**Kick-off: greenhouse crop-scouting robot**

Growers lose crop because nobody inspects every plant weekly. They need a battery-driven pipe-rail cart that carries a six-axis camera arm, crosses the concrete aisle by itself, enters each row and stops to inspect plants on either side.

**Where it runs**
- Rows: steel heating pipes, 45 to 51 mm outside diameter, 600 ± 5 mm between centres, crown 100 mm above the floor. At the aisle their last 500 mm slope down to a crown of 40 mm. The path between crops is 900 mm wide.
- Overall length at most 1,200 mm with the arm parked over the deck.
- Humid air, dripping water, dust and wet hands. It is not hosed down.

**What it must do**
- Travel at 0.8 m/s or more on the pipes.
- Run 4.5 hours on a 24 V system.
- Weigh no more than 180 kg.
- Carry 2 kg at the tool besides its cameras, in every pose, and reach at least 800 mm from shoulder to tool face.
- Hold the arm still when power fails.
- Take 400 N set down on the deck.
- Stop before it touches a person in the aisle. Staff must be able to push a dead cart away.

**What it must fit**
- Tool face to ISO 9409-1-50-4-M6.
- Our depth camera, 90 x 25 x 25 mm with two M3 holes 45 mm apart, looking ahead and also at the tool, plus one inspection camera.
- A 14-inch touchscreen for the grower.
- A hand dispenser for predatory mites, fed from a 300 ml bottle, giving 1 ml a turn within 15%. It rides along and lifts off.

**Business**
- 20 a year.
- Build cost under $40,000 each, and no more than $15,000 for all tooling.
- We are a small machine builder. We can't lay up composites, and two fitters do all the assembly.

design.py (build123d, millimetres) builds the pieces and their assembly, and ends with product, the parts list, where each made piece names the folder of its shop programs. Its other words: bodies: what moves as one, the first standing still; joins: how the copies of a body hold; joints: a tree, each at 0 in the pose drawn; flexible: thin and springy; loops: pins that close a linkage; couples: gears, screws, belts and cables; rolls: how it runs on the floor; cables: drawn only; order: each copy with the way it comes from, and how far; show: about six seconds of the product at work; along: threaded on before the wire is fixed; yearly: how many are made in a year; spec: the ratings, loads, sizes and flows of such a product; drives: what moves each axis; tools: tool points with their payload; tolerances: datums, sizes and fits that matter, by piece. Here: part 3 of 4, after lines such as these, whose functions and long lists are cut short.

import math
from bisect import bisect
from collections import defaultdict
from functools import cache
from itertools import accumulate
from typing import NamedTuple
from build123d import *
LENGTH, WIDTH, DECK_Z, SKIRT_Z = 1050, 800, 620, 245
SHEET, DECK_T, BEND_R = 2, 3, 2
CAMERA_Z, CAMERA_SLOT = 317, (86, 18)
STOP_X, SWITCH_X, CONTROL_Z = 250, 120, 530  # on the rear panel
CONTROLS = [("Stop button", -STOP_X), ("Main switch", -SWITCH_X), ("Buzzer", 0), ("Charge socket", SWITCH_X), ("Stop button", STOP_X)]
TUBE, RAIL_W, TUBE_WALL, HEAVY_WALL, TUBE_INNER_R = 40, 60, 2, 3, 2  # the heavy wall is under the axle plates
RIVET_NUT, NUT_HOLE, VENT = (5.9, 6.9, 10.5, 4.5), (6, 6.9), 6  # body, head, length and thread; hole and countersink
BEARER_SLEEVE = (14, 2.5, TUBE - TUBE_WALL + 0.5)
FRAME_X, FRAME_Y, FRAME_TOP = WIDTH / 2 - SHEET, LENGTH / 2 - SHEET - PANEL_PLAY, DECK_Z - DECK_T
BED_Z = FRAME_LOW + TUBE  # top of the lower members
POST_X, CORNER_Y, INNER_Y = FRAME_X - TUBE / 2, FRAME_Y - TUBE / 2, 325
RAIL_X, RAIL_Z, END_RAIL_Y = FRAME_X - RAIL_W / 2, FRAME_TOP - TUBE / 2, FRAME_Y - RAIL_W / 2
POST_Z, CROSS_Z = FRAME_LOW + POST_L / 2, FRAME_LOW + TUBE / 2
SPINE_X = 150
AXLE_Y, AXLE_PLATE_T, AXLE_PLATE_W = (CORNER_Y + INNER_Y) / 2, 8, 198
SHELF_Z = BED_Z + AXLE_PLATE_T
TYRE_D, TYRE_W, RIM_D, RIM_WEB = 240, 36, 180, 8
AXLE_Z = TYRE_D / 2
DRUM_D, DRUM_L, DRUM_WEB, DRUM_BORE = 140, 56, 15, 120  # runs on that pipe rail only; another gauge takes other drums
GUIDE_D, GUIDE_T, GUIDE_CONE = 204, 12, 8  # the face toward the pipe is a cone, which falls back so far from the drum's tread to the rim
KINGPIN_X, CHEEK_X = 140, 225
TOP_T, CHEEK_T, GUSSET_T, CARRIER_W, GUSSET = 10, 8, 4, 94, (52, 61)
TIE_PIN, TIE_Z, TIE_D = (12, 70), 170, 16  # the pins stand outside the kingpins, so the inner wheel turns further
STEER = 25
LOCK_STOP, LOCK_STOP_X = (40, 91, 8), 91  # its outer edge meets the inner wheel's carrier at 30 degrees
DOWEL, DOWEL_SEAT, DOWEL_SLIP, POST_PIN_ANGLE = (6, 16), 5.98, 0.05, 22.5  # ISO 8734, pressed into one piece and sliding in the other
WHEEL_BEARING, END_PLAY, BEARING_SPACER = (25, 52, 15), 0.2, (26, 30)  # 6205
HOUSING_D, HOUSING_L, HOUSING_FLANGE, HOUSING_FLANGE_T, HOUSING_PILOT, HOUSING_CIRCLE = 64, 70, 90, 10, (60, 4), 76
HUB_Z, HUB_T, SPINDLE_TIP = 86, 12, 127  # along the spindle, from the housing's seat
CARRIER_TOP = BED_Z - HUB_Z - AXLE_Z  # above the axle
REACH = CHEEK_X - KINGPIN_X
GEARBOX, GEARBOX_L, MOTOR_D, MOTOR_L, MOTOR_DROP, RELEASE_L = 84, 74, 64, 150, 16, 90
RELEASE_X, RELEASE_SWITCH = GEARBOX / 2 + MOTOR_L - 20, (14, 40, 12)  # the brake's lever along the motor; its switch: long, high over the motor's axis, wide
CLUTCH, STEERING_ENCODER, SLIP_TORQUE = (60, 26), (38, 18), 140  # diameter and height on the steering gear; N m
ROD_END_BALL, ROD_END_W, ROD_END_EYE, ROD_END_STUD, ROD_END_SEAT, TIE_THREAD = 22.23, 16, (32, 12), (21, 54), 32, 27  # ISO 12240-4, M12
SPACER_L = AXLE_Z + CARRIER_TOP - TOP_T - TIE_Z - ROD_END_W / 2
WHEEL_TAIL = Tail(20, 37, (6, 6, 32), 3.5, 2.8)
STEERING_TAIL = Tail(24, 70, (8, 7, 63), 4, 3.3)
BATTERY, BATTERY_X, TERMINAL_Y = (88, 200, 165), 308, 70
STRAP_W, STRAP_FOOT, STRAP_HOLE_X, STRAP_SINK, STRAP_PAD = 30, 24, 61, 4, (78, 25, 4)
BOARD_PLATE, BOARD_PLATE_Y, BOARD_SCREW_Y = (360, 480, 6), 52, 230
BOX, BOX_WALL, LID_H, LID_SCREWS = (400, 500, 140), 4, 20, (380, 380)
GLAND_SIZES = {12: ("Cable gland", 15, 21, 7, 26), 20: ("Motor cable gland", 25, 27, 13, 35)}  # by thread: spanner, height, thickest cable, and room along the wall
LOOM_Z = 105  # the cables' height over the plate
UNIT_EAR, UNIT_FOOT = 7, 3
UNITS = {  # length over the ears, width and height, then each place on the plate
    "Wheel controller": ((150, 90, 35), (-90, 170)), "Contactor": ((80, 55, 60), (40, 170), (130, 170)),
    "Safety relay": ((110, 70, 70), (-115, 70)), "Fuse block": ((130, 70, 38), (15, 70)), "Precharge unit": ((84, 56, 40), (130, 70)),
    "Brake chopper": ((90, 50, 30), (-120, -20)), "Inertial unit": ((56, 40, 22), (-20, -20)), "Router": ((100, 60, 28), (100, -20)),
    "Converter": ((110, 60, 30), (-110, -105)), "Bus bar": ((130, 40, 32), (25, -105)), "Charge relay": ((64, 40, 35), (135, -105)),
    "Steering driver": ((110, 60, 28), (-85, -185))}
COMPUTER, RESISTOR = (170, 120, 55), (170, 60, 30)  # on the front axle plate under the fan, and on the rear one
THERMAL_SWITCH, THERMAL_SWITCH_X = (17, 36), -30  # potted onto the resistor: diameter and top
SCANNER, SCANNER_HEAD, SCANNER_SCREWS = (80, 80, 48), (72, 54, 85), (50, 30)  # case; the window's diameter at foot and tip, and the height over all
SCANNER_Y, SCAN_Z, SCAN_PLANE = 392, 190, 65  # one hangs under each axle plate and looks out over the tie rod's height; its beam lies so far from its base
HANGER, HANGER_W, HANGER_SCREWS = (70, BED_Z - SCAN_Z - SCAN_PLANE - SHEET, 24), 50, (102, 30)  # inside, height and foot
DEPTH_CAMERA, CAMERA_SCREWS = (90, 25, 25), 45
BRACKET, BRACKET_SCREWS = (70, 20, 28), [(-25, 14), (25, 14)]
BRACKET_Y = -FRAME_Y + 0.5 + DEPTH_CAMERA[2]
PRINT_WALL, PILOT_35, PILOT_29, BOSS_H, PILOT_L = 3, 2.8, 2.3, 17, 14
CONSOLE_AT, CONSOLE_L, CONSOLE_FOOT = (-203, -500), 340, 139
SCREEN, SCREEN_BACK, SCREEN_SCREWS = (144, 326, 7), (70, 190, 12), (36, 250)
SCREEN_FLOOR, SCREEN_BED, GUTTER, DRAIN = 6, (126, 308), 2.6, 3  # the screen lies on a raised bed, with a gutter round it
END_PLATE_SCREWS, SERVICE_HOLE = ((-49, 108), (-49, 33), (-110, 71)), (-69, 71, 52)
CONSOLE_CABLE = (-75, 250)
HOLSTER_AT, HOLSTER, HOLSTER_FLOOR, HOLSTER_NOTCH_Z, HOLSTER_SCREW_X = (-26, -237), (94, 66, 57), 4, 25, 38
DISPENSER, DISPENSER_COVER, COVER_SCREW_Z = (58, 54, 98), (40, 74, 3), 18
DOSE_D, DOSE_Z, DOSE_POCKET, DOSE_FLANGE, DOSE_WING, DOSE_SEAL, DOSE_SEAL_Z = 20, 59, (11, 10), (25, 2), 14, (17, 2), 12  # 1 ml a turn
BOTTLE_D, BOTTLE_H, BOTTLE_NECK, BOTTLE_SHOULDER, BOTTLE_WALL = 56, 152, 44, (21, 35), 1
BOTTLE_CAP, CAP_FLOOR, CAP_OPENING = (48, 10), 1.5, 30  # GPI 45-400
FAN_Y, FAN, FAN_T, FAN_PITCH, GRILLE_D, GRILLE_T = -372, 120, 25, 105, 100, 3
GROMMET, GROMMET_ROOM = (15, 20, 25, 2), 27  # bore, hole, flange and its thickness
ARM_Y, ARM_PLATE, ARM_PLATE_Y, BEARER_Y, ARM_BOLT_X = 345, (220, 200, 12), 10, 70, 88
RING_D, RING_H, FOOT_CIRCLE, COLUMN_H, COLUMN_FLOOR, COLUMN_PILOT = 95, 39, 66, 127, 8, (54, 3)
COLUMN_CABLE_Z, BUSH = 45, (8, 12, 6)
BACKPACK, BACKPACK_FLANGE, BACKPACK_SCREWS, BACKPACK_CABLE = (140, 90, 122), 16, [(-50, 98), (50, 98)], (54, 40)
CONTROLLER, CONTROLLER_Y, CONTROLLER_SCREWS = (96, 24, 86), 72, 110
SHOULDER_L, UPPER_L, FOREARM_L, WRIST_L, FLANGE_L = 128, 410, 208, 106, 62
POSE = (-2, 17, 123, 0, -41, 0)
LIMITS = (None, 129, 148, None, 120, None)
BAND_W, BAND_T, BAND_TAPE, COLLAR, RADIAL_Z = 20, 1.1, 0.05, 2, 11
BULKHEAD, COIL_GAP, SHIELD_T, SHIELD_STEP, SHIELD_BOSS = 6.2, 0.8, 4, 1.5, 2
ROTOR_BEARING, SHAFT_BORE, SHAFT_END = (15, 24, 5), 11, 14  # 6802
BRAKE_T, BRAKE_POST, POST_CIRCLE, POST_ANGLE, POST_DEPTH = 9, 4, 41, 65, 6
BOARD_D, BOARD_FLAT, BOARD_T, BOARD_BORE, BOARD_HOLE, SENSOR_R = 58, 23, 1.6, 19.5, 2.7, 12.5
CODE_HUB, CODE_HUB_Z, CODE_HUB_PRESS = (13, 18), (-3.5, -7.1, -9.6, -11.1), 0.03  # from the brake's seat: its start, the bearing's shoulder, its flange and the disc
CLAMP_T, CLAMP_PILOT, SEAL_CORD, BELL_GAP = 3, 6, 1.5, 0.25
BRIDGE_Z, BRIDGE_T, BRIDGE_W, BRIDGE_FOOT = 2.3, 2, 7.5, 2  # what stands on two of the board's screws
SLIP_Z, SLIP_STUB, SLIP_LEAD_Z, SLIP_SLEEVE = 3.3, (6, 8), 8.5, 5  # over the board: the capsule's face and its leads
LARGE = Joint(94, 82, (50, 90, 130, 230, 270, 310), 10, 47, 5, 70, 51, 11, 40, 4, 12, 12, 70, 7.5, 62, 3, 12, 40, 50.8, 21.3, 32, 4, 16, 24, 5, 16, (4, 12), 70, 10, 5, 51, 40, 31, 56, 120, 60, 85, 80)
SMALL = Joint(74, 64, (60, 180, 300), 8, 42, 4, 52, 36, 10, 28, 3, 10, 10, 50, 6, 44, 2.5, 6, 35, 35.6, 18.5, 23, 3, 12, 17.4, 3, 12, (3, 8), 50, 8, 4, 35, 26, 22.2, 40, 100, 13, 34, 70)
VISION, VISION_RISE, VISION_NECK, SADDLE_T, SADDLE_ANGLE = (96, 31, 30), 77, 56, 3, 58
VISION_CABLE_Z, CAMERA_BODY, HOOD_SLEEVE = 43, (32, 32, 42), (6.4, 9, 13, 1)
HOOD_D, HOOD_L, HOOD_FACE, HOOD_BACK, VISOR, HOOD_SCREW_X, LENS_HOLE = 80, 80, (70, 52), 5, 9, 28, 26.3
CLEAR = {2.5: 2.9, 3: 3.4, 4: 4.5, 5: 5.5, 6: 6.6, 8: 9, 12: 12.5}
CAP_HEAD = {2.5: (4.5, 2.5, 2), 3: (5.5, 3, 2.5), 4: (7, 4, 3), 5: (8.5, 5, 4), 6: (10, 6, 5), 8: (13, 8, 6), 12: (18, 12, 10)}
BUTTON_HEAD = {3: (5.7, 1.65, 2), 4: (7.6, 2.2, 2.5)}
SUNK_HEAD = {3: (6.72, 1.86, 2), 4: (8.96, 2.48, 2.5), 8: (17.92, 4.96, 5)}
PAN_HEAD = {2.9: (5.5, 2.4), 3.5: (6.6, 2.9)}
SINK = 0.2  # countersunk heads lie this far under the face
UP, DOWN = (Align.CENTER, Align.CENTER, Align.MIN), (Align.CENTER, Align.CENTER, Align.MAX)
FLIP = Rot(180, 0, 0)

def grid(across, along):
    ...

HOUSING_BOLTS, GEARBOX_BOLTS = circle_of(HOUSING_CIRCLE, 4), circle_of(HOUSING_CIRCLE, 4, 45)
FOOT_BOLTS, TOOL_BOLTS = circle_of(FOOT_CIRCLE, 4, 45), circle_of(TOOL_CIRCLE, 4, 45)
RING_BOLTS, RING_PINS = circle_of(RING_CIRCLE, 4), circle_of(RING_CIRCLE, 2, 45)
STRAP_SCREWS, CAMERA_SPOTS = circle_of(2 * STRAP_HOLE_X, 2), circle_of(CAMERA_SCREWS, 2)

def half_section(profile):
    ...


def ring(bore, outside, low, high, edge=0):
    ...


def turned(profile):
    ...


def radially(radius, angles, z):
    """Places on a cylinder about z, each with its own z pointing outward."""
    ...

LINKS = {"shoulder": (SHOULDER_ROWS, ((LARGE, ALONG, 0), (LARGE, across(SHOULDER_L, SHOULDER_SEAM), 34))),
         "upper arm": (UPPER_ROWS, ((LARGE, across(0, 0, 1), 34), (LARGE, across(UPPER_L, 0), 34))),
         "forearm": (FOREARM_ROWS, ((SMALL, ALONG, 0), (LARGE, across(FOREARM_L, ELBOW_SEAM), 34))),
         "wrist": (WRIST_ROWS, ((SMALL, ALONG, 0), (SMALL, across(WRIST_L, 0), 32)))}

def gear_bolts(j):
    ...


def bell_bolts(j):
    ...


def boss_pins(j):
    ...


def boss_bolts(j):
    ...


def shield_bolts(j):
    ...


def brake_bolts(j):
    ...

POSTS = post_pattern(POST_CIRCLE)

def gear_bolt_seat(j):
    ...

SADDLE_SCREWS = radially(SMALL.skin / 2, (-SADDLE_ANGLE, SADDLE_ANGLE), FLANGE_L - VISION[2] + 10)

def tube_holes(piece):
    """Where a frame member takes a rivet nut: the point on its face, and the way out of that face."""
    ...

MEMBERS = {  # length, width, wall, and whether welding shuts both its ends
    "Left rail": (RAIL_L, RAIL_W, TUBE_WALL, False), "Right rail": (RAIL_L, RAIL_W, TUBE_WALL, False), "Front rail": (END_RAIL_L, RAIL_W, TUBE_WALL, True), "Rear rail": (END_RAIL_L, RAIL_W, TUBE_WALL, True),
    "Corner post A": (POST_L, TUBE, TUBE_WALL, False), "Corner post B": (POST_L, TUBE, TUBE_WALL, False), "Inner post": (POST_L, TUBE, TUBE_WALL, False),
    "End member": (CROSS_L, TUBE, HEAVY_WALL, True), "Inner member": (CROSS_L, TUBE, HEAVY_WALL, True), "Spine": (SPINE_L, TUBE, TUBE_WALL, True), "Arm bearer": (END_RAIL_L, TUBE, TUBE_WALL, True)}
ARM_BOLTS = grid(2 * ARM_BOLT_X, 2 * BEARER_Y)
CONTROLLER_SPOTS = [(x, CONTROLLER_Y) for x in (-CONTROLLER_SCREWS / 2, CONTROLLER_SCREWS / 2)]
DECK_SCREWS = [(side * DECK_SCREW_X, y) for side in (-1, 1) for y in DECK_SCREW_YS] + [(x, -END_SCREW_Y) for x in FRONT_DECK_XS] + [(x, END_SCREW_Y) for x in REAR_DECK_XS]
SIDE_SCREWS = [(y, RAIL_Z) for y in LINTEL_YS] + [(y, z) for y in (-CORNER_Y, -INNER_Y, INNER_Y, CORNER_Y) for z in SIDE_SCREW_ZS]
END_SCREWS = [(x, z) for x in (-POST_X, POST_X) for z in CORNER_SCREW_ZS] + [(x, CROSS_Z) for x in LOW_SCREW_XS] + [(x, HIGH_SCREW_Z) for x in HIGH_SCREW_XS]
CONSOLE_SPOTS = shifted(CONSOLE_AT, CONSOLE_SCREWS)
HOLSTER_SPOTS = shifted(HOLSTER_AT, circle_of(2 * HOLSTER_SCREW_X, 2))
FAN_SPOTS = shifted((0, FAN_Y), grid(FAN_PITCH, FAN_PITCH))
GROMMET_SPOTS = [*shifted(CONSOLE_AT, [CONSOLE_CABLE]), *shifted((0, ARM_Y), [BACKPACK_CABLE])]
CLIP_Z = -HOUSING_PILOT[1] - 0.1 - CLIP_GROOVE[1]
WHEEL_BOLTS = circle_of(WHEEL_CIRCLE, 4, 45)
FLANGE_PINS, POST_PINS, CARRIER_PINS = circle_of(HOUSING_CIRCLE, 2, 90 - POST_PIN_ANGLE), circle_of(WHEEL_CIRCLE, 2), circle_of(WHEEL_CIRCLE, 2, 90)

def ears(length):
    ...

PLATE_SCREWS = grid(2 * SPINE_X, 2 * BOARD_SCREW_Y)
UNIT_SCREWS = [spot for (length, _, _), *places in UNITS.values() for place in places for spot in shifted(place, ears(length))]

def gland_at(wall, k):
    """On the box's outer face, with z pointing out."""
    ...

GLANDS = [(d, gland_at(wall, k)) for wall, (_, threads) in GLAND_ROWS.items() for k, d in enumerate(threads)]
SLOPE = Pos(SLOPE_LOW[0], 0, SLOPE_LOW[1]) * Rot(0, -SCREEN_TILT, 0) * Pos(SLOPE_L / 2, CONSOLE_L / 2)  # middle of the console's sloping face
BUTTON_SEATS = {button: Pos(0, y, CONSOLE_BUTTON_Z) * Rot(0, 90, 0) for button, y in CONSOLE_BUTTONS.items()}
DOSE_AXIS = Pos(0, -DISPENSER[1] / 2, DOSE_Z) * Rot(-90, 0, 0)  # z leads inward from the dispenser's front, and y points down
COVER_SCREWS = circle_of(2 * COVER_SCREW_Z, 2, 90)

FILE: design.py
def bottle_solid(inset):
    neck, r, (low, high) = BOTTLE_NECK / 2 - 3 * inset, BOTTLE_D / 2 - inset, BOTTLE_SHOULDER
    with BuildPart() as solid:
        revolve(half_section([(0, 0), (neck, 0), (neck, low), (r, high), (r, BOTTLE_H - inset), (0, BOTTLE_H - inset)]), Axis.Z)
        rims = solid.edges().filter_by(GeomType.CIRCLE).sort_by(Axis.Z)
        fillet(rims[-2:], 7 - inset)
    return solid.part

def make_bottle():
    """Upturned, with its mouth on z = 0."""
    with BuildPart() as bottle:
        add(bottle_solid(0))
        add(bottle_solid(BOTTLE_WALL), mode=Mode.SUBTRACT)
    return bottle.part


def make_fan_grille():
    """Its flange lies under the deck, on z = 0."""
    with BuildPart() as grille:
        with BuildSketch():
            RectangleRounded(FAN, FAN, 6)
        extrude(amount=-GRILLE_T)
        Cylinder(GRILLE_D / 2, DECK_T + 1, align=UP)
        with BuildSketch(Plane.XY.offset(DECK_T + 1)):
            for r in range(14, 48, 6):
                for quarter in range(4):
                    gap = math.degrees(3 / r)
                    SlotArc(CenterArc((0, 0), r, 90 * quarter + gap, 90 - 2 * gap, mode=Mode.PRIVATE), 3)
        extrude(amount=-DECK_T - 1 - GRILLE_T, mode=Mode.SUBTRACT)
        with Locations(*grid(FAN_PITCH, FAN_PITCH)):
            Hole(CLEAR[4] / 2)
    return grille.part


def make_fan_frame():
    with BuildPart() as frame:
        with BuildSketch(Plane.XY, Plane.XY.offset(FAN_T - 4)):
            RectangleRounded(FAN, FAN, 6)
        extrude(amount=4)
        Cylinder(FAN / 2 - 0.2, FAN_T, align=UP)
        Hole(57.8)
        Cylinder(21, 3.4, align=UP)
        with PolarLocations(39, 4):
            Box(39, 4.4, 3.4, align=UP)
        with Locations(*grid(FAN_PITCH, FAN_PITCH)):
            Cylinder(4, FAN_T, align=UP)
            Hole(4.3 / 2)
    return frame.part


def make_fan_rotor():
    with BuildPart() as rotor:
        with Locations((0, 0, 3.6)):
            Cylinder(21, FAN_T - 4.6, align=UP)
        with Locations(*[Rot(0, 0, 360 * k / 7) * Pos(35.5, 0, 14) * Rot(38, 0, 0) for k in range(7)]):
            Box(39, 26, 1.4)
    return rotor.part


# ================================================================ standard parts
def make_screw(standard, d, length):
    """The head bears on z = 0, and the shank points to -z."""
    tip = [(0, -length), (d / 2, -length, 0.11 * d)]
    if standard == "TAPPING":
        wide, high = PAN_HEAD[d]
        profile, key = [(0, -length), (0.1 * d, -length), (d / 2, 0.8 * d - length), (d / 2, 0), (wide / 2, 0), (wide / 2, 0.55 * high), (0.33 * wide, high), (0, high)], 0.6 * d
    elif standard == "ISO10642":
        wide, deep, key = SUNK_HEAD[d]
        profile, high = [*tip, (d / 2, -deep), (wide / 2, 0), (0, 0)], 0
    elif standard == "ISO7380":
        wide, high, key = BUTTON_HEAD[d]
        profile = [*tip, (d / 2, 0), (wide / 2, 0), (wide / 2, 0.15 * high), (0.45 * wide, 0.4 * high), (0.22 * wide, high), (0, high)]
    else:
        wide, high, key = CAP_HEAD[d]
        profile = [*tip, (d / 2, 0), (wide / 2, 0), (wide / 2, high, 0.1 * high), (0, high)]
    with BuildPart() as screw:
        revolve(half_section(profile), Axis.Z)
        with BuildSketch(Plane.XY.offset(high)):
            RegularPolygon(key / 2, 6, major_radius=False)
        extrude(amount=-0.45 * d if standard != "ISO7380" else -0.3 * d, mode=Mode.SUBTRACT)
    return screw.part


def make_nut(d, flats, high, collar=0):
    with BuildPart() as nut:
        with BuildSketch():
            RegularPolygon(flats / 2, 6, major_radius=False)
        extrude(amount=high)
        Cylinder(0.45 * flats, high + collar, align=UP)
        Hole(d / 2)
    return nut.part


def make_rivet_nut():
    """Its head lies flush, on z = 0. Drawn before its neck folds to a collar behind the wall"""
    body, top, long, threaded = RIVET_NUT
    return turned([(2.35, 0), (top / 2, 0), (body / 2, (body - top) / 2), (body / 2, -long, 0.4), (2, -long), (2, threaded - long), (2.35, threaded - long)])


def make_dowel(d, length):
    return turned(ring(0, d + 0.01, 0, length, 0.1 * d))  # m6


def ball_row(radius, wide):
    """The balls stand as a ridge in the inner ring's groove"""
    deep = 0.08 * wide
    return [(radius, wide / 2 + 2 * deep), (radius - deep, wide / 2), (radius, wide / 2 - 2 * deep)]


def make_inner_ring(bore, outside, wide):
    corners = ring(bore, bore + 0.32 * (outside - bore), 0, wide, 0.25)
    return turned(corners[:2] + ball_row(corners[1][0], wide)[::-1] + corners[2:])


def make_outer_ring(bore, outside, wide):
    """With the balls and seals."""
    inner, race = bore / 2 + 0.16 * (outside - bore) + 0.05, outside / 2 - 0.16 * (outside - bore)
    return turned([(inner, 0.3), (race, 0.3), (race, 0), (outside / 2, 0, 0.25), (outside / 2, wide, 0.25), (race, wide), (race, wide - 0.3), (inner, wide - 0.3), *ball_row(inner, wide)])


def make_grommet():
    """Pushed in from above, until its lip springs out under the deck, whose top face is z = 0."""
    bore, hole, wide, flange = GROMMET
    with BuildPart() as grommet:
        Cylinder(wide / 2, flange, align=UP)
        fillet(grommet.edges(), 0.4 * flange)
        with Locations((0, 0, -DECK_T)):
            Cone(hole / 2 - 0.5, hole / 2 + 0.9, 1.5 * flange, align=DOWN)
        Cylinder(hole / 2, DECK_T, align=DOWN)
        Hole(bore / 2)
        fillet([e for e in grommet.edges().filter_by(GeomType.CIRCLE) if abs(e.radius - bore / 2) < 0.01], 0.2 * flange)
    return grommet.part


def make_bush(bore, outside, long):
    return turned(ring(bore, outside - 0.08, 0, long, 0.15))


def make_hood_sleeve():
    bore, outside, wide, flange = HOOD_SLEEVE
    return turned([(bore / 2, 0), (outside / 2, 0, 0.3), (outside / 2, HOOD_BACK), (wide / 2, HOOD_BACK), (wide / 2, HOOD_BACK + flange), (bore / 2, HOOD_BACK + flange)])


def make_o_ring(bore, cord):
    with BuildPart() as seal:
        Torus((bore + cord) / 2, cord / 2)
    return seal.part


# ================================================================ putting it together
PLACES, BODIES, SCREWS = defaultdict(list), defaultdict(list), {}
JOINS, JOINTS, DRIVES, COUPLES, ORDER = [], [], [], [], []
SCREW_NAMES = {"ISO4762": "Cap screw", "ISO7380": "Button screw", "ISO10642": "Sunk screw", "TAPPING": "Tapping screw"}
ABOVE, BELOW = (0, 0, 1), (0, 0, -1)


def frame(origin, x_dir, z_dir):
    return Location(Plane(origin, x_dir=x_dir, z_dir=z_dir))


def spot(place, point=(0, 0, 0)):
    return [round(v, 3) for v in (place * Pos(*point)).position]


def heading(place, way=ABOVE):
    return [round(v, 5) for v in (place * Pos(*way)).position - place.position]


def put(piece, body, place):
    PLACES[piece].append(place)
    BODIES[body].append(f"{piece}-{len(PLACES[piece])}")
    return BODIES[body][-1]


def fit(steps, piece, body, place, way=ABOVE, travel=100):
    """One step: the piece comes from that way, in its own coordinates."""
    steps.append({"put": [put(piece, body, place)], "from": heading(place, way), "travel": travel})
    return BODIES[body][-1]


def fit_unit(steps, parts, place, way=ABOVE, travel=100):
    """The parts of a bought unit, each with its body, go in as one."""
    steps.append({"put": [put(piece, body, place) for piece, body in parts.items()], "from": heading(place, way), "travel": travel})
    return steps[-1]["put"]


def fit_group(steps, group, way, travel):
    name = f"{group[0]['put'][0].lstrip('@')} and {group[-1]['put'][0].lstrip('@')}"
    ORDER.append({"group": name, "steps": group})
    steps.append({"put": ["@" + name], **({"from": list(way), "travel": travel} if travel else {"path": way})})


def screw(steps, standard, d, length, body, places, path=None, lock="thread lock"):
    """Screws that point the same way go in at one step. Those in metal that have no lock nut get medium thread lock, but none touches polycarbonate. Cap screws are class 12.9, the others 10.9."""
    size, ways = f"{'' if standard == 'TAPPING' else 'M'}{d}x{length}", defaultdict(list)
    piece = f"{SCREW_NAMES[standard]} {size}{', ' + lock if lock and standard != 'TAPPING' else ''}"
    SCREWS[piece] = f"{standard} {size}"
    for place in places:
        ways[tuple(heading(place))].append(put(piece, body, place))
    steps += [{"put": names, **({"path": path} if path else {"from": list(way), "travel": length + 2})} for way, names in ways.items()]


def on(place, spots, z, turn=Rot(0, 0, 0)):
    return [place * Pos(x, y, z) * turn for x, y in spots]


def join(kind, piece, *others):
    JOINS.extend([piece, other, kind] for other in others)


def hinge(name, fixed, moving, place, way=ABOVE, **more):
    JOINTS.append({"name": name, "type": "hinge", "on": fixed, "moves": moving, "at": spot(place), "axis": heading(place, way), **more})


def weld_frame(steps):
    def member(piece, at, turn=0, way=ABOVE):
        return fit(steps, piece, "cart", Pos(*at) * Rot(0, 0, turn), way)

    def post(piece, side, y):
        return fit(steps, piece, "cart", frame((side * POST_X, y, POST_Z), ABOVE, (side, 0, 0)))

    posts, inner = defaultdict(list), []
    for end, turn in ((-1, 0), (1, 180)):
        members = member("End member", (0, end * CORNER_Y, CROSS_Z), turn), member("Inner member", (0, end * INNER_Y, CROSS_Z))
        inner.append(members[1])
        join("weld", member("Axle plate", (0, end * AXLE_Y, BED_Z), 180 - turn), *members)
        for side in (-1, 1):
            posts[side] += post("Corner post A" if side != end else "Corner post B", side, end * CORNER_Y), post("Inner post", side, end * INNER_Y)
            JOINS.extend([a, b, "weld"] for a, b in zip(posts[side][-2:], members))
    for side in (-1, 1):
        join("weld", member("Spine", (side * SPINE_X, 0, CROSS_Z), 90), *inner)
        foot = (side * (LOCK_STOP_X - LOCK_STOP[0] / 2), -INNER_Y - TUBE / 2, AXLE_Z + CARRIER_TOP - TOP_T)
        join("weld", fit(steps, "Lock stop", "cart", frame(foot, (1, 0, 0), (0, -1, 0)), (0, -1, 0)), inner[0])
    rails = [member(piece, (side * RAIL_X, 0, RAIL_Z), 90) for piece, side in (("Left rail", -1), ("Right rail", 1))]
    for rail, side in zip(rails, (-1, 1)):
        join("weld", rail, *posts[side])
    join("weld", member("Front rail", (0, -END_RAIL_Y, RAIL_Z)), *rails)
    join("weld", member("Rear rail", (0, END_RAIL_Y, RAIL_Z), 180), *rails)
    for y in (-BEARER_Y, BEARER_Y):
        join("weld", member("Arm bearer", (0, ARM_Y + y, RAIL_Z - ARM_PLATE[2])), *rails)


def set_rivet_nuts(steps):
    """After the frame is coated."""
    ways = defaultdict(list)
    for piece in MEMBERS:
        for k, member in enumerate(PLACES[piece], 1):
            for point, out in tube_holes(piece):
                place = member * Location(Plane(point, z_dir=out))
                nut = put("Rivet nut", "cart", place)
                ways[tuple(heading(place))].append(nut)
                join("crimp", nut, f"{piece}-{k}")
    steps += [{"put": nuts, "from": list(way), "travel": 14} for way, nuts in ways.items()]


def dowels(steps, size, body, holder, places, way):
    steps.append({"put": [put(f"Dowel {size[0]}x{size[1]}", body, place) for place in places], "from": heading(places[0], way), "travel": size[1]})
    join("press", holder, *steps[-1]["put"])


def mount_spindle(steps, fixed, turning, place, key=None):
    """A cartridge is built on the bench, then bolted on. Each bearing is pressed by its inner ring."""
    group, rings = [], {"Wheel bearing outer ring": fixed, "Wheel bearing inner ring": turning}
    piece, tail = ("Steering spindle", STEERING_TAIL) if key == "Steering key" else ("Spindle", WHEEL_TAIL)
    spindle, clear = fit(group, piece, turning, place), 15 - tail.end
    join("press", fit_unit(group, rings, place * Pos(0, 0, HOUSING_L - WHEEL_BEARING[2]), BELOW, clear + HOUSING_L)[1], spindle)
    fit(group, "Bearing spacer", turning, place * Pos(0, 0, WHEEL_BEARING[2] - HOUSING_PILOT[1]), BELOW, clear + HOUSING_L)
    fit(group, "Bearing housing", fixed, place, BELOW, clear + HOUSING_L)
    join("press", fit_unit(group, rings, place * Pos(0, 0, -HOUSING_PILOT[1]), BELOW)[1], spindle)
    join("snap", fit(group, "Circlip", turning, place * Pos(0, 0, CLIP_Z), BELOW), spindle)
    if key:
        join("press", fit(group, key, turning, place * frame((tail.floor, 0, tail.key_z), ABOVE, (1, 0, 0))), spindle)
    fit_group(steps, group, heading(place), clear)
    screw(steps, "ISO4762", 6, 16, fixed, on(place, HOUSING_BOLTS, HOUSING_FLANGE_T))


def mount_gear_motor(steps, kind, tail, fixed, turning, place, face):
    """face: 1 if it lies on its lower face, -1 on its upper."""
    parts = fit_unit(steps, {f"{kind} gear motor": fixed, f"{kind} gear motor shaft": turning}, place, (0, 0, face), -tail.end)
    screw(steps, "ISO4762", 6, 80, fixed, on(place * Pos(0, 0, GEARBOX_L / 2) * Rot(90 - 90 * face, 0, 0), GEARBOX_BOLTS, GEARBOX_L / 2))
    return list(parts)


DRIVE_MOTORS = {side: frame((side * (CHEEK_X - CHEEK_T) + (GEARBOX_L if side < 0 else 0), AXLE_Y, AXLE_Z), (0, -1, 0), (-1, 0, 0)) for side in (-1, 1)}
STEERING_MOTOR = frame((-KINGPIN_X, -AXLE_Y, SHELF_Z), (0, 1, 0), ABOVE)
WHEELS = []


def mount_wheel(steps, side, end):
    hand = "left" if side < 0 else "right"
    wheel, body = f"{hand} {'front' if end < 0 else 'rear'} wheel", f"{hand} knuckle" if end < 0 else "cart"
    kingpin = frame((side * KINGPIN_X, end * AXLE_Y, BED_Z), (0, 1, 0), BELOW)
    if end < 0:
        mount_spindle(steps, "cart", body, kingpin, "Steering key" if side < 0 else None)
        hinge("steering" if side < 0 else "right kingpin", "cart", body, kingpin, BELOW, range=[-STEER, STEER] if side < 0 else [-STEER - 4, STEER + 4])
    else:
        pinned = []
        post = fit(pinned, "Rear post", body, kingpin)
        dowels(pinned, DOWEL, body, post, on(kingpin, FLANGE_PINS, -DOWEL[1] / 2), BELOW)
        dowels(pinned, DOWEL, body, post, on(kingpin, POST_PINS, HUB_Z - DOWEL[1] / 2), ABOVE)
        fit_group(steps, pinned, BELOW, 60)
        screw(steps, "ISO4762", 6, 16, body, on(kingpin, HOUSING_BOLTS, HOUSING_FLANGE_T))
    group, carrier, under = [], Pos(side * KINGPIN_X, end * AXLE_Y, AXLE_Z) * Rot(0, 0, 90 - 90 * side), CARRIER_TOP - TOP_T
    top = fit(group, "Carrier top", body, carrier * Pos(0, 0, under))
    cheek = fit(group, "Carrier cheek", body, carrier * frame((REACH - CHEEK_T, 0, 0), (0, 1, 0), (1, 0, 0)))
    join("weld", cheek, top)
    for y, way in ((CARRIER_W / 2, BELOW), (GUSSET_T - CARRIER_W / 2, ABOVE)):
        join("weld", fit(group, "Carrier gusset", body, carrier * frame((REACH - CHEEK_T, y, under), (1, 0, 0), (0, -1, 0)), way), top, cheek)
    fit_group(steps, group, BELOW, 60)
    screw(steps, "ISO4762", 8, 20 if end < 0 else 25, body, on(kingpin, WHEEL_BOLTS, HUB_Z + TOP_T))
    hub = carrier * frame((REACH, 0, 0), (0, 1, 0), (1, 0, 0))
    mount_spindle(steps, body, wheel, hub, "Key" if end > 0 else None)
    hinge(wheel, body, wheel, hub, (0, 0, side))
    if end > 0:
        DRIVES.append({"joint": wheel, "by": mount_gear_motor(steps, "Drive", WHEEL_TAIL, body, wheel, DRIVE_MOTORS[side], side), "rated": 14, "peak": 34, "speed": 820, "brake": True})
    face = hub * Pos(0, 0, HUB_Z + DRUM_WEB)
    fit(steps, "Rail drum", wheel, face * Pos(0, 0, -DRUM_L))
    fit(steps, "Guide flange", wheel, face)
    WHEELS.append([wheel, fit_unit(steps, {"Wheel rim": wheel, "Tyre": wheel}, face * Pos(0, 0, GUIDE_T))[1]])
    screw(steps, "ISO4762", 8, 45, wheel, on(face, WHEEL_BOLTS, GUIDE_T + RIM_WEB))


TIE_ENDS = {side: Pos(side * (KINGPIN_X + TIE_PIN[0]), -AXLE_Y - TIE_PIN[1], TIE_Z) * Rot(0, 0, 90 + 90 * side) for side in (-1, 1)}


def mount_steering(steps):
    group, knuckles = [], {-1: "left knuckle", 1: "right knuckle"}
    fit(group, "Tie rod", "tie rod", TIE_ENDS[-1] * Pos(ROD_END_SEAT, 0, 0) * Rot(0, 90, 0))
    for (side, end), hand in zip(TIE_ENDS.items(), ("Right-hand", "Left-hand")):
        eye = []
        fit_unit(eye, {f"{hand} rod end": "tie rod", f"{hand} rod end ball": knuckles[side]}, end)
        fit(eye, f"{hand} jam nut", "tie rod", end * Pos(ROD_END_SEAT, 0, 0) * Rot(0, -90, 0), BELOW)
        fit_group(group, eye, (side, 0, 0), 30)
    for side, end in TIE_ENDS.items():
        fit(steps, "Tie spacer", knuckles[side], end * Pos(0, 0, ROD_END_W / 2), BELOW)
    fit_group(steps, group, BELOW, 60)
    for side, end in TIE_ENDS.items():
        screw(steps, "ISO4762", 12, 65, knuckles[side], [end * Pos(0, 0, -ROD_END_W / 2) * FLIP], lock=None)
        fit(steps, "Tie nut", knuckles[side], end * Pos(0, 0, ROD_END_W / 2 + SPACER_L + TOP_T), travel=20)
    hinge("tie rod", "left knuckle", "tie rod", TIE_ENDS[-1], range=[-STEER - 3, STEER + 3])
    DRIVES.append({"joint": "steering", "by": mount_gear_motor(steps, "Steering", STEERING_TAIL, "cart", "left knuckle", STEERING_MOTOR, 1), "rated": 100, "peak": SLIP_TORQUE, "speed": 45})


BATTERIES = {(side, end): Pos(side * BATTERY_X, end * AXLE_Y, SHELF_Z) for side in (-1, 1) for end in (-1, 1)}
BOX_AT = Pos(0, BOARD_PLATE_Y, BED_Z)
PLATE_TOP = BOX_AT * Pos(0, 0, BOX_WALL + BOARD_PLATE[2])
COMPUTER_AT, RESISTOR_AT = Pos(0, -AXLE_Y, SHELF_Z), Pos(0, AXLE_Y, SHELF_Z)
FRONT_CAMERA = frame((0, BRACKET_Y, CAMERA_Z), (1, 0, 0), (0, -1, 0))


def mount_scanner(steps, end):
    """Upside down under an axle plate. The running gear leaves the front one 108 degrees of view, and the rear one 135."""
    group, hanger = [], Pos(0, end * SCANNER_Y, BED_Z) * FLIP
    fit(group, "Scanner hanger", "cart", hanger)
    fit(group, "Safety scanner", "cart", hanger * Pos(0, 0, HANGER[1] + SHEET))
    screw(group, "ISO4762", 5, 8, "cart", on(hanger, grid(*SCANNER_SCREWS), HANGER[1], FLIP))
    fit_group(steps, group, BELOW, 60)
    screw(steps, "ISO4762", 5, 8, "cart", on(hanger, grid(*HANGER_SCREWS), SHEET))


def mount_electrics(steps):
    for (side, end), place in BATTERIES.items():
        group = []
        join("glue", fit(group, "Battery strap", "cart", place), fit(group, "Battery pad", "cart", place * Pos(0, 0, BATTERY[2] - STRAP_SINK), BELOW, 180))
        fit(group, "Battery", "cart", place, BELOW, 180)
        fit_group(steps, group, [[-side * 30, 0, 0], [0, end * 240, 0]], None)
        screw(steps, "ISO4762", 5, 8, "cart", on(place, STRAP_SCREWS, SHEET), [[0, 0, 200], [side * 200, 0, 0]])
    for unit, place, end in (("Computer", COMPUTER_AT, -1), ("Brake resistor", RESISTOR_AT, 1)):
        fit(steps, unit, "cart", place, (0, end, 0), 200)
        screw(steps, "ISO7380", 4, 8, "cart", on(place, ears(COMPUTER[0]), UNIT_FOOT), [[0, 0, 70], [0, end * 200, 0]])
    group, bracket = [], Pos(0, BRACKET_Y, SHELF_Z)
    fit(group, "Camera bracket", "cart", bracket)
    fit(group, "Depth camera", "cart", FRONT_CAMERA)
    screw(group, "ISO4762", 3, 6, "cart", on(FRONT_CAMERA, CAMERA_SPOTS, -SHEET, FLIP))
    fit_group(steps, group, (0, -1, 0), 60)
    screw(steps, "ISO7380", 4, 8, "cart", on(bracket, BRACKET_SCREWS, SHEET), [[0, 0, 45], [0, -100, 0]])
    plate, box = [], []
    fit(plate, "Electronics plate", "cart", PLATE_TOP * Pos(0, 0, -BOARD_PLATE[2]))
    for unit, (_, *places) in UNITS.items():
        for place in on(PLATE_TOP, places, 0):
            fit(plate, unit, "cart", place)
    screw(plate, "ISO7380", 4, 8, "cart", on(PLATE_TOP, UNIT_SCREWS, UNIT_FOOT))
    fit(box, "Electronics box", "cart", BOX_AT)
    fit_group(box, plate, ABOVE, BOX[2])
    for d, place in GLANDS:
        fit(box, GLAND_SIZES[d][0], "cart", BOX_AT * place, travel=10)
    fit_group(steps, box, [[0, -BOARD_PLATE_Y, 0], [-650, 0, 0]], None)
    screw(steps, "ISO7380", 4, 20, "cart", on(PLATE_TOP, PLATE_SCREWS, 0), [[0, 0, BOX[2] + 30], [-600, 0, 0]], lock="nylon patch")
    fit(steps, "Electronics lid", "cart", BOX_AT * Pos(0, 0, BOX[2] + LID_H) * FLIP, (-1, 0, 0), 620)
    screw(steps, "ISO7380", 4, 30, "cart", on(BOX_AT, grid(*LID_SCREWS), BOX[2] + LID_H), lock=None)


DECK_TOP, FAN_AT = Pos(0, 0, DECK_Z), Pos(0, FAN_Y, FRAME_TOP - GRILLE_T - FAN_T)
CONSOLE, ARM_SEAT = DECK_TOP * Pos(*CONSOLE_AT), Pos(0, ARM_Y, FRAME_TOP)


def mount_deck(steps):
    fit(steps, "Arm plate", "cart", ARM_SEAT * Pos(0, 0, -ARM_PLATE[2]))
    screw(steps, "ISO10642", 8, 65, "cart", on(ARM_SEAT, ARM_BOLTS, -SINK), lock=None)
    for place in on(ARM_SEAT, ARM_BOLTS, -ARM_PLATE[2] - TUBE_WALL, FLIP):
        fit(steps, "Bearer sleeve", "cart", place, travel=60)
        fit(steps, "Lock nut", "cart", place * Pos(0, 0, BEARER_SLEEVE[2]), travel=20)
    deck, console = [], []
    fit(deck, "Deck", "cart", Pos(0, 0, FRAME_TOP))
    for place in on(DECK_TOP, GROMMET_SPOTS, 0):
        fit(deck, "Grommet", "cart", place, travel=20)
    join("glue", fit(console, "Console", "cart", CONSOLE), fit(console, "Screen gasket", "cart", CONSOLE * SLOPE * Pos(0, 0, -SCREEN[2] - GUTTER)))
    fit(console, "Touchscreen", "cart", CONSOLE * SLOPE)
    screw(console, "ISO4762", 3, 10, "cart", on(CONSOLE * SLOPE, grid(*SCREEN_SCREWS), -SCREEN[2] - SCREEN_FLOOR, FLIP))
    for button, seat in BUTTON_SEATS.items():
        fit(console, button, "cart", CONSOLE * seat)
        console.append({"put": [put(f"{button} block", "cart", CONSOLE * seat * Pos(0, 0, SHEET - PRINT_WALL))], "path": [[-15, 0, 0], [0, 0, -110]]})
    fit(console, "Console end", "cart", CONSOLE, (0, -1, 0))
    screw(console, "TAPPING", 2.9, 9.5, "cart", on(CONSOLE * Rot(90, 0, 0), END_PLATE_SCREWS, PRINT_WALL))
    fit_group(deck, console, ABOVE, 60)
    fit(deck, "Holster", "cart", DECK_TOP * Pos(*HOLSTER_AT))
    screw(deck, "TAPPING", 3.5, 16, "cart", on(Pos(), CONSOLE_SPOTS + HOLSTER_SPOTS, FRAME_TOP, FLIP))
    fit(deck, "Fan grille", "cart", Pos(0, FAN_Y, FRAME_TOP), BELOW)
    DRIVES.append({"joint": "fan", "by": list(fit_unit(deck, {"Fan frame": "cart", "Fan rotor": "fan"}, FAN_AT, BELOW)), "rated": 0.007, "peak": 0.01, "speed": 13800})
    hinge("fan", "cart", "fan", FAN_AT)
    fit(deck, "Fan grille", "cart", FAN_AT * Pos(0, 0, -GRILLE_T) * FLIP)
    screw(deck, "ISO7380", 4, 40, "cart", on(DECK_TOP, FAN_SPOTS, 0), lock=None)
    for place in on(FAN_AT, grid(FAN_PITCH, FAN_PITCH), -GRILLE_T, FLIP):
        fit(deck, "Fan nut", "cart", place, travel=12)
    fit_group(steps, deck, ABOVE, 60)
    screw(steps, "ISO7380", 4, 16, "cart", on(DECK_TOP, DECK_SCREWS, 0))


def mount_dispenser(steps):
    """It only stands in its holster."""
    group, drum, foot = [], [], DECK_TOP * Pos(*HOLSTER_AT, HOLSTER_FLOOR)
    axis, socket = foot * DOSE_AXIS, foot * Pos(0, 0, DISPENSER[2] - BOTTLE_CAP[1])
    body = fit(group, "Dispenser body", "cart", foot)
    fit(drum, "Dosing drum", "dosing drum", axis)
    seal = fit(drum, "Drum O-ring", "dosing drum", axis * Pos(0, 0, DOSE_SEAL_Z))
    fit_group(group, drum, (0, -1, 0), 80)
    fit(group, "Dispenser cover", "cart", axis * FLIP)
    screw(group, "TAPPING", 2.9, 9.5, "cart", on(axis * FLIP, COVER_SCREWS, DISPENSER_COVER[2] - 1))
    join("glue", fit(group, "Bottle cap", "cart", socket), body)
    fit(group, "Bottle", "cart", socket * Pos(0, 0, CAP_FLOOR))
    fit_group(steps, group, ABOVE, HOLSTER[2])
    join("rests", body, "Holster-1")
    hinge("dosing drum", "cart", "dosing drum", axis, holds_by=[seal, body])


REAR_PANEL = frame((0, FRAME_Y, 0), (-1, 0, 0), (0, 1, 0))


def mount_panels(steps):
    front, group = frame((0, -FRAME_Y, 0), (1, 0, 0), (0, -1, 0)), []
    fit(steps, "Front panel", "cart", front)
    fit(group, "Rear panel", "cart", REAR_PANEL)
    for control, x in CONTROLS:
        place = REAR_PANEL * Pos(x, CONTROL_Z, SHEET)
        fit(group, control, "cart", place)
        fit(group, f"{control} block", "cart", place, BELOW)
        if control == "Charge socket":
            join("press", group[-2]["put"][0], fit(group, "Socket cap", "cart", place))
    fit_group(steps, group, (0, 1, 0), 80)
    screw(steps, "ISO7380", 4, 16, "cart", on(front, END_SCREWS, SHEET) + on(REAR_PANEL, END_SCREWS, SHEET))
    for side in (-1, 1):
        panel = frame((side * WIDTH / 2, 0, 0), (0, -side, 0), (-side, 0, 0))
        fit(steps, "Side panel", "cart", panel, BELOW)
        screw(steps, "ISO7380", 4, 16, "cart", on(panel, SIDE_SCREWS, 0, FLIP))

def build_joint(name, j, fixed, moving, place, output):
    """place and output: the joint's coordinates on the link that holds its motor, and on the one that holds its bell."""
    size, rotor = "Large" if j is LARGE else "Small", f"{name} rotor"
    unit, shaft_group, hub_group, gear = [], [], [], []
    rings, board = {"Rotor bearing outer ring": fixed, "Rotor bearing inner ring": rotor}, place * Pos(0, 0, j.board) * FLIP

    # motor, brake and its encoder
    housing = fit(unit, f"{size} motor housing", fixed, place)
    front = fit_unit(unit, rings, place * Pos(0, 0, j.bulkhead), BELOW)
    stator = fit(unit, f"{size} stator", fixed, place, BELOW)
    shaft, magnets = fit(shaft_group, f"{size} rotor shaft", rotor, place), fit(shaft_group, f"{size} rotor", rotor, place, BELOW)
    rear = fit_unit(shaft_group, rings, place * Pos(0, 0, j.shield + SHIELD_BOSS - ROTOR_BEARING[2]), BELOW)
    fit_group(unit, shaft_group, heading(place, BELOW), 60)
    fit(unit, f"{size} end shield", fixed, place, BELOW)
    screw(unit, "ISO4762", 3, 8, fixed, on(place, shield_bolts(j), j.brake, FLIP))
    plug = fit(unit, f"{size} wave generator", rotor, place)
    fit_unit(unit, {f"{size} brake body": fixed, f"{size} brake disc": rotor}, place * Pos(0, 0, j.brake), BELOW)
    if j is LARGE:
        screw(unit, "ISO4762", 2.5, 12, fixed, on(place, brake_bolts(j), j.brake - BRAKE_T, FLIP))
    hub, face = fit(hub_group, "Encoder hub", rotor, place * Pos(0, 0, j.brake)), place * Pos(0, 0, j.brake + CODE_HUB_Z[3])
    steady = fit_unit(hub_group, {"Tube bearing outer ring": rotor, "Tube bearing inner ring": moving}, face, BELOW)
    join("glue", hub, steady[0], fit(hub_group, "Code disc", rotor, face, BELOW))
    fit_group(unit, hub_group, heading(place, BELOW), 20)
    join("glue", shaft, magnets)
    join("glue", stator, housing)
    join("press", shaft, front[1], rear[1], plug, hub)

    # gear and output
    fit(unit, f"{size} circular spline", fixed, place)
    sleeve = []
    fit(sleeve, f"{size} sleeve", fixed, place)
    fit(sleeve, f"{size} O-ring", fixed, place * Pos(0, 0, j.seal_z), BELOW)
    fit_group(unit, sleeve, heading(place), 40)
    gear.append({"put": [put(f"{size} output bearing outer ring", fixed, place), put(f"{size} output bearing inner ring", moving, output)]})
    dowels(gear, j.boss_pin, moving, gear[0]["put"][1], on(output, boss_pins(j), j.clamp + 0.2), BELOW)
    cup = fit(gear, f"{size} flexspline", moving, output, BELOW)
    clamp = fit(gear, f"{size} clamp ring", moving, output, BELOW)
    screw(gear, "ISO4762", j.boss_bolt, j.boss_bolt_l, moving, on(output, boss_bolts(j), j.clamp - CLAMP_T, FLIP))
    fit_group(unit, gear, heading(place), 60)
    screw(unit, "ISO4762", j.gear_bolt, j.gear_bolt_l, fixed, on(place, gear_bolts(j), gear_bolt_seat(j)))
    bell = fit(unit, f"{size} bell", moving, output)
    screw(unit, "ISO10642", j.bell_bolt, j.bell_bolt_l, moving, on(output, bell_bolts(j), j.top - SINK))
    tube = fit(unit, f"{size} cable tube", moving, output, BELOW, 90)
    join("glue", tube, clamp, fit(unit, "Output encoder ring", moving, output * Pos(0, 0, j.tube_end), BELOW, 20))

    # board, and what stands over it
    fit(unit, "Drive board", fixed, board)
    top, slip, length = board * Pos(0, 0, BOARD_T), SLIP_RING_OF.get(name), 6 if j is LARGE else 18
    screw(unit, "ISO4762", 2.5, length, fixed, on(top, POSTS[:2], 0))
    if slip:
        capsule = []
        mount = fit(capsule, f"{slip} mount", fixed, top)
        body, stub = fit_unit(capsule, {f"{slip} stator": fixed, f"{slip} rotor": moving}, top * Pos(0, 0, SLIP_Z))
        join("glue", body, mount)
        join("press", fit(capsule, "Coupling sleeve", moving, top * Pos(0, 0, SLIP_Z - SLIP_STUB[1]), BELOW), stub, tube)
        fit_group(unit, capsule, heading(top), 20)
    else:
        fit(unit, "Harness guide", fixed, top)
    screw(unit, "ISO4762", 2.5, length + BRIDGE_FOOT, fixed, on(top, POSTS[2:], BRIDGE_FOOT))
    if name == AXES[-1]:  # plugged in front of the link's open mouth, before the joint slides in
        join("glue", bell, fit(unit, "Wrist socket", moving, output * Pos(0, 0, j.top), travel=20))
        fit(unit, "Wrist plug", moving, output * Pos(0, 0, j.top), (1, 0, 0), 20)

    hinge(rotor, fixed, rotor, place)
    COUPLES.append({"follows": rotor, "drive": name, "ratio": -j.ratio, "between": [plug, cup], "unit": True})
    DRIVES.append({"joint": name, "by": [stator, magnets], "rated": j.rated, "peak": j.peak, "speed": j.speed, "brake": True})
    return unit


def hold_link(steps, j, body, mouth, link):
    screw(steps, "ISO10642", 4, j.radial_l, body, [mouth * at for at in radially(j.rebate / 2 - SINK, j.radial, RADIAL_Z)])
    steps.append({"put": [put("Large band" if j is LARGE else "Small band", body, mouth)], "in_place": "opened"})
    join("glue", steps[-1]["put"][0], link)


# Each axis: size, the turn that stands the arm upright, which way it bends forward, and the next link with the mouth that sits on this joint.
AXES = ["base", "shoulder", "elbow", "forearm roll", "wrist pitch", "tool roll"]
CHAIN = [(LARGE, -90, 1, "Shoulder", "shoulder", 0), (LARGE, 180, -1, "Upper arm", "upper arm", 0), (LARGE, 180, 1, "Forearm", "forearm", 1),
         (SMALL, 180, 1, "Wrist link", "wrist", 0), (SMALL, 180, 1, "Wrist link", "wrist", 1), (SMALL, 90, 1, "Tool flange", None, 0)]
SLIP_RING_OF = {"base": "Base slip ring", "forearm roll": "Wrist slip ring", "tool roll": "Wrist slip ring"}
ARM_BODIES = ["cart", "shoulder link", "upper arm", "forearm", "first wrist link", "second wrist link", "tool"]
COLUMN = ARM_SEAT * Pos(0, 0, RING_H) * Rot(0, 0, 90)
FIXED, OUTPUT, MOTORS, LINK_AT, LINK_COPIES = [COLUMN * Pos(0, 0, COLUMN_H)], [], [], [], ["Column-1"]


def build_arm(steps):
    """On the bench, where it is tested and calibrated."""
    dowels(steps, DOWEL, "cart", fit(steps, "Base ring", "cart", ARM_SEAT), on(ARM_SEAT, RING_PINS, -DOWEL[1] / 2), BELOW)
    column = []
    join("glue", fit(column, "Column", "cart", COLUMN), fit(column, "Cable bush", "cart", COLUMN * radially(LARGE.seat / 2 - 0.4, [0], COLUMN_CABLE_Z)[0]))
    fit_group(steps, column, ABOVE, 100)
    screw(steps, "ISO4762", 6, 20, "cart", on(COLUMN, FOOT_BOLTS, COLUMN_FLOOR))
    for k, (j, upright, forward, piece, link, mouth) in enumerate(CHAIN):
        fixed, moving = ARM_BODIES[k : k + 2]
        OUTPUT.append(FIXED[k] * Rot(0, 0, upright + forward * POSE[k]))
        # The last joint lies the other way round: the tool flange has the room for its slip ring
        sides = (fixed, moving, FIXED[k], OUTPUT[k]) if link else (moving, fixed, OUTPUT[k] * FLIP, FIXED[k] * FLIP)
        MOTORS.append((sides[0], sides[2]))
        fit_group(steps, build_joint(AXES[k], j, *sides), heading(FIXED[k]), 110)
        hold_link(steps, j, fixed, FIXED[k] * FLIP, LINK_COPIES[-1])
        hinge(AXES[k], fixed, moving, FIXED[k], **({"range": sorted(forward * (way * LIMITS[k] - POSE[k]) for way in (-1, 1))} if LIMITS[k] else {}))
        LINK_AT.append(OUTPUT[k] * LINKS[link][1][mouth][1].inverse() if link else OUTPUT[k])
        LINK_COPIES.append(put(piece, moving, LINK_AT[k]))
        steps.append({"put": LINK_COPIES[-1:], "from": heading(OUTPUT[k]), "travel": 70})
        hold_link(steps, j, moving, OUTPUT[k], LINK_COPIES[-1])
        if link:
            FIXED.append(LINK_AT[k] * LINKS[link][1][1 - mouth][1] * FLIP)


def mount_tool(steps):
    flange, vision, front = OUTPUT[-1], [], []
    camera = flange * Pos(VISION_RISE, 0, FLANGE_L - DEPTH_CAMERA[2]) * Rot(0, 0, 90)
    join("glue", fit(steps, "Cable bush", "tool", flange * radially(SMALL.skin / 2 - 0.6 - BUSH[2], [0], VISION_CABLE_Z)[0]), "Tool flange-1")
    fit(vision, "Vision housing", "tool", flange)
    fit(vision, "Depth camera", "tool", camera)
    screw(vision, "ISO4762", 3, 8, "tool", on(camera, CAMERA_SPOTS, DEPTH_CAMERA[2] - VISION[2], FLIP))
    fit_group(steps, vision, heading(flange, (1, 0, 0)), 40)
    screw(steps, "ISO4762", 3, 8, "tool", [flange * place * Pos(0, 0, SADDLE_T - 0.3) for place in SADDLE_SCREWS])
    hood = flange * Pos(0, 0, FLANGE_L)
    fit(steps, "Camera hood", "tool", hood)
    for x, y in TOOL_BOLTS:
        steps.append({"put": [put("Hood sleeve", "tool", hood * Pos(x, y))], "path": [heading(hood, move) for move in ((0, 0, 20), (-x, -y, 0), (0, 0, HOOD_L))]})
    screw(steps, "ISO4762", 6, 16, "tool", on(hood, TOOL_BOLTS, HOOD_BACK + HOOD_SLEEVE[3]), [heading(hood, (0, 0, HOOD_L + 16))])
    face = hood * Pos(0, 0, HOOD_L + PRINT_WALL)
    fit(front, "Hood front", "tool", hood * Pos(0, 0, HOOD_L))
    fit(front, "Camera lens", "tool", face)
    fit(front, "Camera body", "tool", face, BELOW)
    fit_group(steps, front, heading(flange), 60)
    screw(steps, "TAPPING", 2.9, 9.5, "tool", on(face, [(0, -HOOD_SCREW_X), (0, HOOD_SCREW_X)], 0))
    return face


def mount_arm(steps):
    arm = []
    build_arm(arm)
    face = mount_tool(arm)
    fit_group(steps, arm, ABOVE, 60)
    screw(steps, "ISO4762", 8, 30, "cart", on(ARM_SEAT, RING_BOLTS, -ARM_PLATE[2], FLIP), [[0, 0, -80], [0, 250, 0]])
    deck = DECK_TOP * Pos(0, ARM_Y)
    fit(steps, "Arm controller", "cart", deck * Pos(0, CONTROLLER_Y), (0, 1, 0))
    screw(steps, "ISO7380", 4, 16, "cart", on(deck, CONTROLLER_SPOTS, UNIT_FOOT))
    steps.append({"put": [put("Connector housing", "cart", deck)], "path": [[0, 0, CONTROLLER[2] + 4], [0, 150, 0]]})
    screw(steps, "ISO7380", 4, 16, "cart", on(deck, BACKPACK_SCREWS, PRINT_WALL))
    return face


STEPS = []
weld_frame(STEPS)
set_rivet_nuts(STEPS)
for corner in ((-1, -1), (1, -1), (-1, 1), (1, 1)):
    mount_wheel(STEPS, *corner)
mount_scanner(STEPS, -1)
mount_scanner(STEPS, 1)
mount_electrics(STEPS)
mount_steering(STEPS)
mount_deck(STEPS)
TOOL_FACE = mount_arm(STEPS)
mount_panels(STEPS)
mount_dispenser(STEPS)


# ================================================================ cables
CABLES = []
RED, DARK, SIGNAL = "red rubber", "black rubber", "grey rubber"
DRIVE_CABLE, STEERING_CABLE, CHARGE_CABLE = 10, 9, 9  # three phases of 2.5 or 1.5 mm2 with brake and encoder, screened; two poles of 4 mm2 and the pilot
POWER_TAIL, SIGNAL_TAIL = 1.1, 0.7  # the harness's six AWG 22 and six AWG 28 cores, lying side by side before a plug


def cable(d, finish, corners, body="cart", first=None, bend=None):
    """Straight runs, with a bend of four diameters' radius at each corner unless another is given. first: so many corners lie on another body."""
    corners = [Vector(*c) for c in corners]
    ways = [(b - a).normalized() for a, b in zip(corners, corners[1:])]
    points = [(0, corners[0], ways[0])]
    for k, (before, after) in enumerate(zip(ways, ways[1:]), 1):
        tangent = (bend or 4 * d) * math.tan(math.radians(before.get_angle(after)) / 2)
        points += [(k, corners[k] - before * tangent, before), (k, corners[k] + after * tangent, after)] if tangent > 0.1 else []
    points.append((len(ways), corners[-1], ways[-1]))
    CABLES.append({"d": d, "finish": finish, "through": [[first[0] if first and k < first[1] else body, [round(v, 2) for v in at], [round(v, 4) for v in way]] for k, at, way in points]})


def terminal(unit, along, row, rise, copy=0):
    """From one of a unit's two rows of terminals, straight up."""
    (_, width, height), *places = UNITS[unit]
    return [spot(PLATE_TOP * Pos(*places[copy]), (along, row * (width / 2 - 8), z)) for z in (height, rise)]


def out_of_box(start, wall, k):
    """On through a gland in one of the box's walls."""
    return terminal(*start, LOOM_Z) + [spot(BOX_AT * gland_at(wall, k), (0, 0, z)) for z in (-38, 60)]


def port(along):
    return spot(COMPUTER_AT, (along, COMPUTER[1] / 2 - 8, COMPUTER[2]))


def wire_cart():
    """Red and black cables in pairs are single cores; the others hold all the cores of their load. Lugs, plugs and ties are left out"""
    for d, finish, rise, start, end in ((6, RED, 88, ("Fuse block", 28, 1), ("Contactor", -5, -1)), (6, DARK, 70, ("Bus bar", -40, 1), ("Fuse block", -35, -1)),
                                        (6, RED, 66, ("Fuse block", -20, 1), ("Wheel controller", 50, -1)), (6, DARK, 66, ("Fuse block", -32, 1), ("Wheel controller", 38, -1)),
                                        (6, SIGNAL, 66, ("Fuse block", -25, -1), ("Steering driver", 20, 1)), (6, SIGNAL, 76, ("Fuse block", -15, -1), ("Brake chopper", 20, -1)),
                                        (5, SIGNAL, 60, ("Fuse block", -45, -1), ("Converter", 30, 1)), (4, SIGNAL, 88, ("Fuse block", -45, 1), ("Safety relay", 34, 1)),
                                        (4, SIGNAL, 96, ("Safety relay", 26, 1), ("Contactor", -20, -1)), (4, SIGNAL, 90, ("Safety relay", 34, -1), ("Precharge unit", -14, -1)),
                                        (4, SIGNAL, 88, ("Safety relay", -10, 1), ("Wheel controller", -20, -1)), (4, SIGNAL, 88, ("Safety relay", -10, -1), ("Steering driver", -30, 1)),
                                        (4, SIGNAL, 95, ("Safety relay", 22, -1), ("Charge relay", -10, 1)), (6, SIGNAL, 62, ("Charge relay", -10, -1), ("Bus bar", 45, -1)),
                                        (4, SIGNAL, 52, ("Converter", 30, -1), ("Router", -28, -1)), (4, SIGNAL, 80, ("Wheel controller", 14, -1), ("Steering driver", 0, 1)),
                                        (5, SIGNAL, 94, ("Safety relay", 20, 1), ("Wheel controller", 24, -1)), (4, SIGNAL, 50, ("Converter", 12, 1), ("Inertial unit", -6, -1)),
                                        (4, SIGNAL, 72, ("Inertial unit", 6, -1), ("Steering driver", 10, 1))):
        cable(d, finish, terminal(*start, rise) + terminal(*end, rise)[::-1])
    for d, finish, start, along, row in ((6, RED, ("Contactor", 15, 1), -15, 1), (6, RED, ("Fuse block", 42, 1), -15, -1), (6, SIGNAL, ("Precharge unit", 10, 1), 10, -1)):
        cable(d, finish, terminal(*start, 88) + terminal("Contactor", along, row, 88, copy=1)[::-1])

    top, loom = SHELF_Z + BATTERY[2] + 10, 505
    for end, wall, slots in ((-1, "front", (8, 9)), (1, "rear", (11, 12))):
        for pole, finish, k in zip((-1, 1), (RED, DARK), slots):
            y, run = end * (AXLE_Y + pole * TERMINAL_Y), out_of_box(("Bus bar", 26 + 8 * pole, end), wall, k)
            cable(6, finish, [(-BATTERY_X, y, top), (-BATTERY_X, y, loom), (BATTERY_X - 4, y, loom), (BATTERY_X - 4, y, top)])
            cable(6, finish, run + [(*run[-1][:2], loom + 8), (BATTERY_X + 4, y, loom + 8), (BATTERY_X + 4, y, top)])

    for d, finish, x, k, start in ((5, SIGNAL, -STOP_X, 0, ("Safety relay", -30, 1)), (CHARGE_CABLE, SIGNAL, -SWITCH_X, 1, ("Charge relay", 8, 1)), (4, SIGNAL, 0, 4, ("Safety relay", -17, 1)),
                                   (6, RED, SWITCH_X - 7, 9, ("Bus bar", -15, 1)), (6, RED, SWITCH_X + 7, 10, ("Fuse block", 14, 1)), (5, SIGNAL, STOP_X, 5, ("Safety relay", -3, 1))):
        run = out_of_box(start, "rear", k)
        cable(d, finish, run + [(*run[-1][:2], CONTROL_Z), (x, FRAME_Y - 85, CONTROL_Z), (x, FRAME_Y - 45, CONTROL_Z)], bend=3.2 * d)
    for d, finish, k, start, tip in ((6, DARK, 2, ("Brake chopper", 0, 1), (-55, 8 - RESISTOR[1] / 2, RESISTOR[2])), (4, SIGNAL, 3, ("Safety relay", -23, 1), (THERMAL_SWITCH_X, 0, THERMAL_SWITCH[1]))):
        run, tip = out_of_box(start, "rear", k), spot(RESISTOR_AT, tip)
        cable(d, finish, run + [(*tip[:2], run[-1][2]), tip])

    for (side, motor), wall, k, along in zip(DRIVE_MOTORS.items(), ("left", "right"), (0, 1), (-36, 3)):
        run, tail = out_of_box(("Wheel controller", 18 * side - 17, -1), wall, k), [spot(motor, (GEARBOX / 2 + MOTOR_L + x, -MOTOR_DROP, GEARBOX_L / 2)) for x in (36, 0)]
        cable(DRIVE_CABLE, DARK, run + [(*run[-1][:2], 260), (*tail[0][:2], 170)] + tail, bend=3.2 * DRIVE_CABLE)
        run = out_of_box(("Safety relay", along, 1), wall, k + 1)
        switch = [spot(motor, (RELEASE_X + RELEASE_SWITCH[0] + 1, RELEASE_SWITCH[1] - MOTOR_DROP + up, GEARBOX_L / 2)) for up in (30, 0)]
        cable(4, SIGNAL, run + [(*run[-1][:2], 260)] + switch)
    run, tip = out_of_box(("Steering driver", -15, 1), "front", 2), spot(STEERING_MOTOR, (GEARBOX + 15, -MOTOR_DROP, (GEARBOX_L + MOTOR_D) / 2))
    cable(STEERING_CABLE, DARK, run + [(*tip[:2], run[-1][2]), tip], bend=3.2 * STEERING_CABLE)
    for end, wall, k, along in ((-1, "front", 6, -2), (1, "right", 0, 28)):
        run, z = out_of_box(("Safety relay", along, -1), wall, k), SCAN_Z + SCAN_PLANE - SCANNER[2] / 2
        cable(6, SIGNAL, run + [(*run[-1][:2], z)] + [(0, end * (SCANNER_Y - SCANNER[1] / 2 - y), z) for y in (45, 0)])

    for along, k, start in ((-62, 3, ("Converter", 10, -1)), (-45, 4, ("Safety relay", 8, -1)), (-10, 5, ("Steering driver", 32, 1)), (50, 7, ("Router", -15, -1))):
        run = out_of_box(start, "front", k)
        cable(4, SIGNAL, run + [(*port(along)[:2], run[-1][2]), port(along)])
    front = spot(COMPUTER_AT, (0, 8 - COMPUTER[1] / 2, COMPUTER[2]))
    cable(4, SIGNAL, [front, (*front[:2], 380), (0, BRACKET_Y - 10, 380), (0, BRACKET_Y - 10, CAMERA_Z + DEPTH_CAMERA[1] / 2)])
    run, fan = out_of_box(("Converter", -5, -1), "front", 1), spot(FAN_AT, (-30, FAN / 2, 3))
    cable(3.5, DARK, run + [(*run[-1][:2], 560), (fan[0], fan[1] + 25, fan[2]), fan])

    def into_console(way):
        return [spot(CONSOLE, (CONSOLE_CABLE[0], CONSOLE_CABLE[1] + 3 * way, z)) for z in (-65, 25)]

    plug = [spot(CONSOLE * SLOPE, (0, CONSOLE_CABLE[1] + 3 - CONSOLE_L / 2, -SCREEN[2] - z)) for z in (45, SCREEN_BACK[2])]
    cable(5, SIGNAL, [port(-28), (*port(-28)[:2], 555)] + into_console(1) + plug)
    run, (stop, reset) = out_of_box(("Safety relay", -25, -1), "front", 0), (CONSOLE * seat for seat in BUTTON_SEATS.values())
    cable(5, SIGNAL, run + [(*run[-1][:2], 540)] + into_console(-1) + [spot(stop, (8, 0, z)) for z in (-76, -48)])
    for finish, x in ((RED, -10), (DARK, -4)):
        cable(2, finish, [spot(seat, (x, 0, z)) for seat, z in ((stop, -48), (stop, -62), (reset, -62), (reset, -48))])

    for d, k, (u, v), start in ((6, 8, (3.2, -2), ("Fuse block", 2, 1)), (5, 7, (-3.5, -2), ("Router", -20, 1)), (4, 6, (0, 4), ("Safety relay", 12, 1))):
        run, x, y, z = out_of_box(start, "rear", k), BACKPACK_CABLE[0] + u, ARM_Y + BACKPACK_CABLE[1] + v, DECK_Z + 12 * d - 8
        cable(d, SIGNAL, run + [(*run[-1][:2], 470), (x, y, 545), (x, y, z), (38, ARM_Y + CONTROLLER_Y - CONTROLLER[1] / 2, z)])


# Where the harness runs in each link, as (x, z), from the bell before it toward the next joint. It has 60 to spare there, and gets its plugs after threading.
# The last length is plugged to the wrist pitch board before that joint goes in. It has 100 to spare, and ends in the wrist plug.
HARNESS_WAYS = [[(52, 0)], [(0, 52.3), (42, 51), (120, 37), (205, 31), (290, 37)], [(208, 46.3), (168, 44.5), (126, 31), (84, 26)], [(46, 0)], [(106, 46.6), (75, 44.8)]]
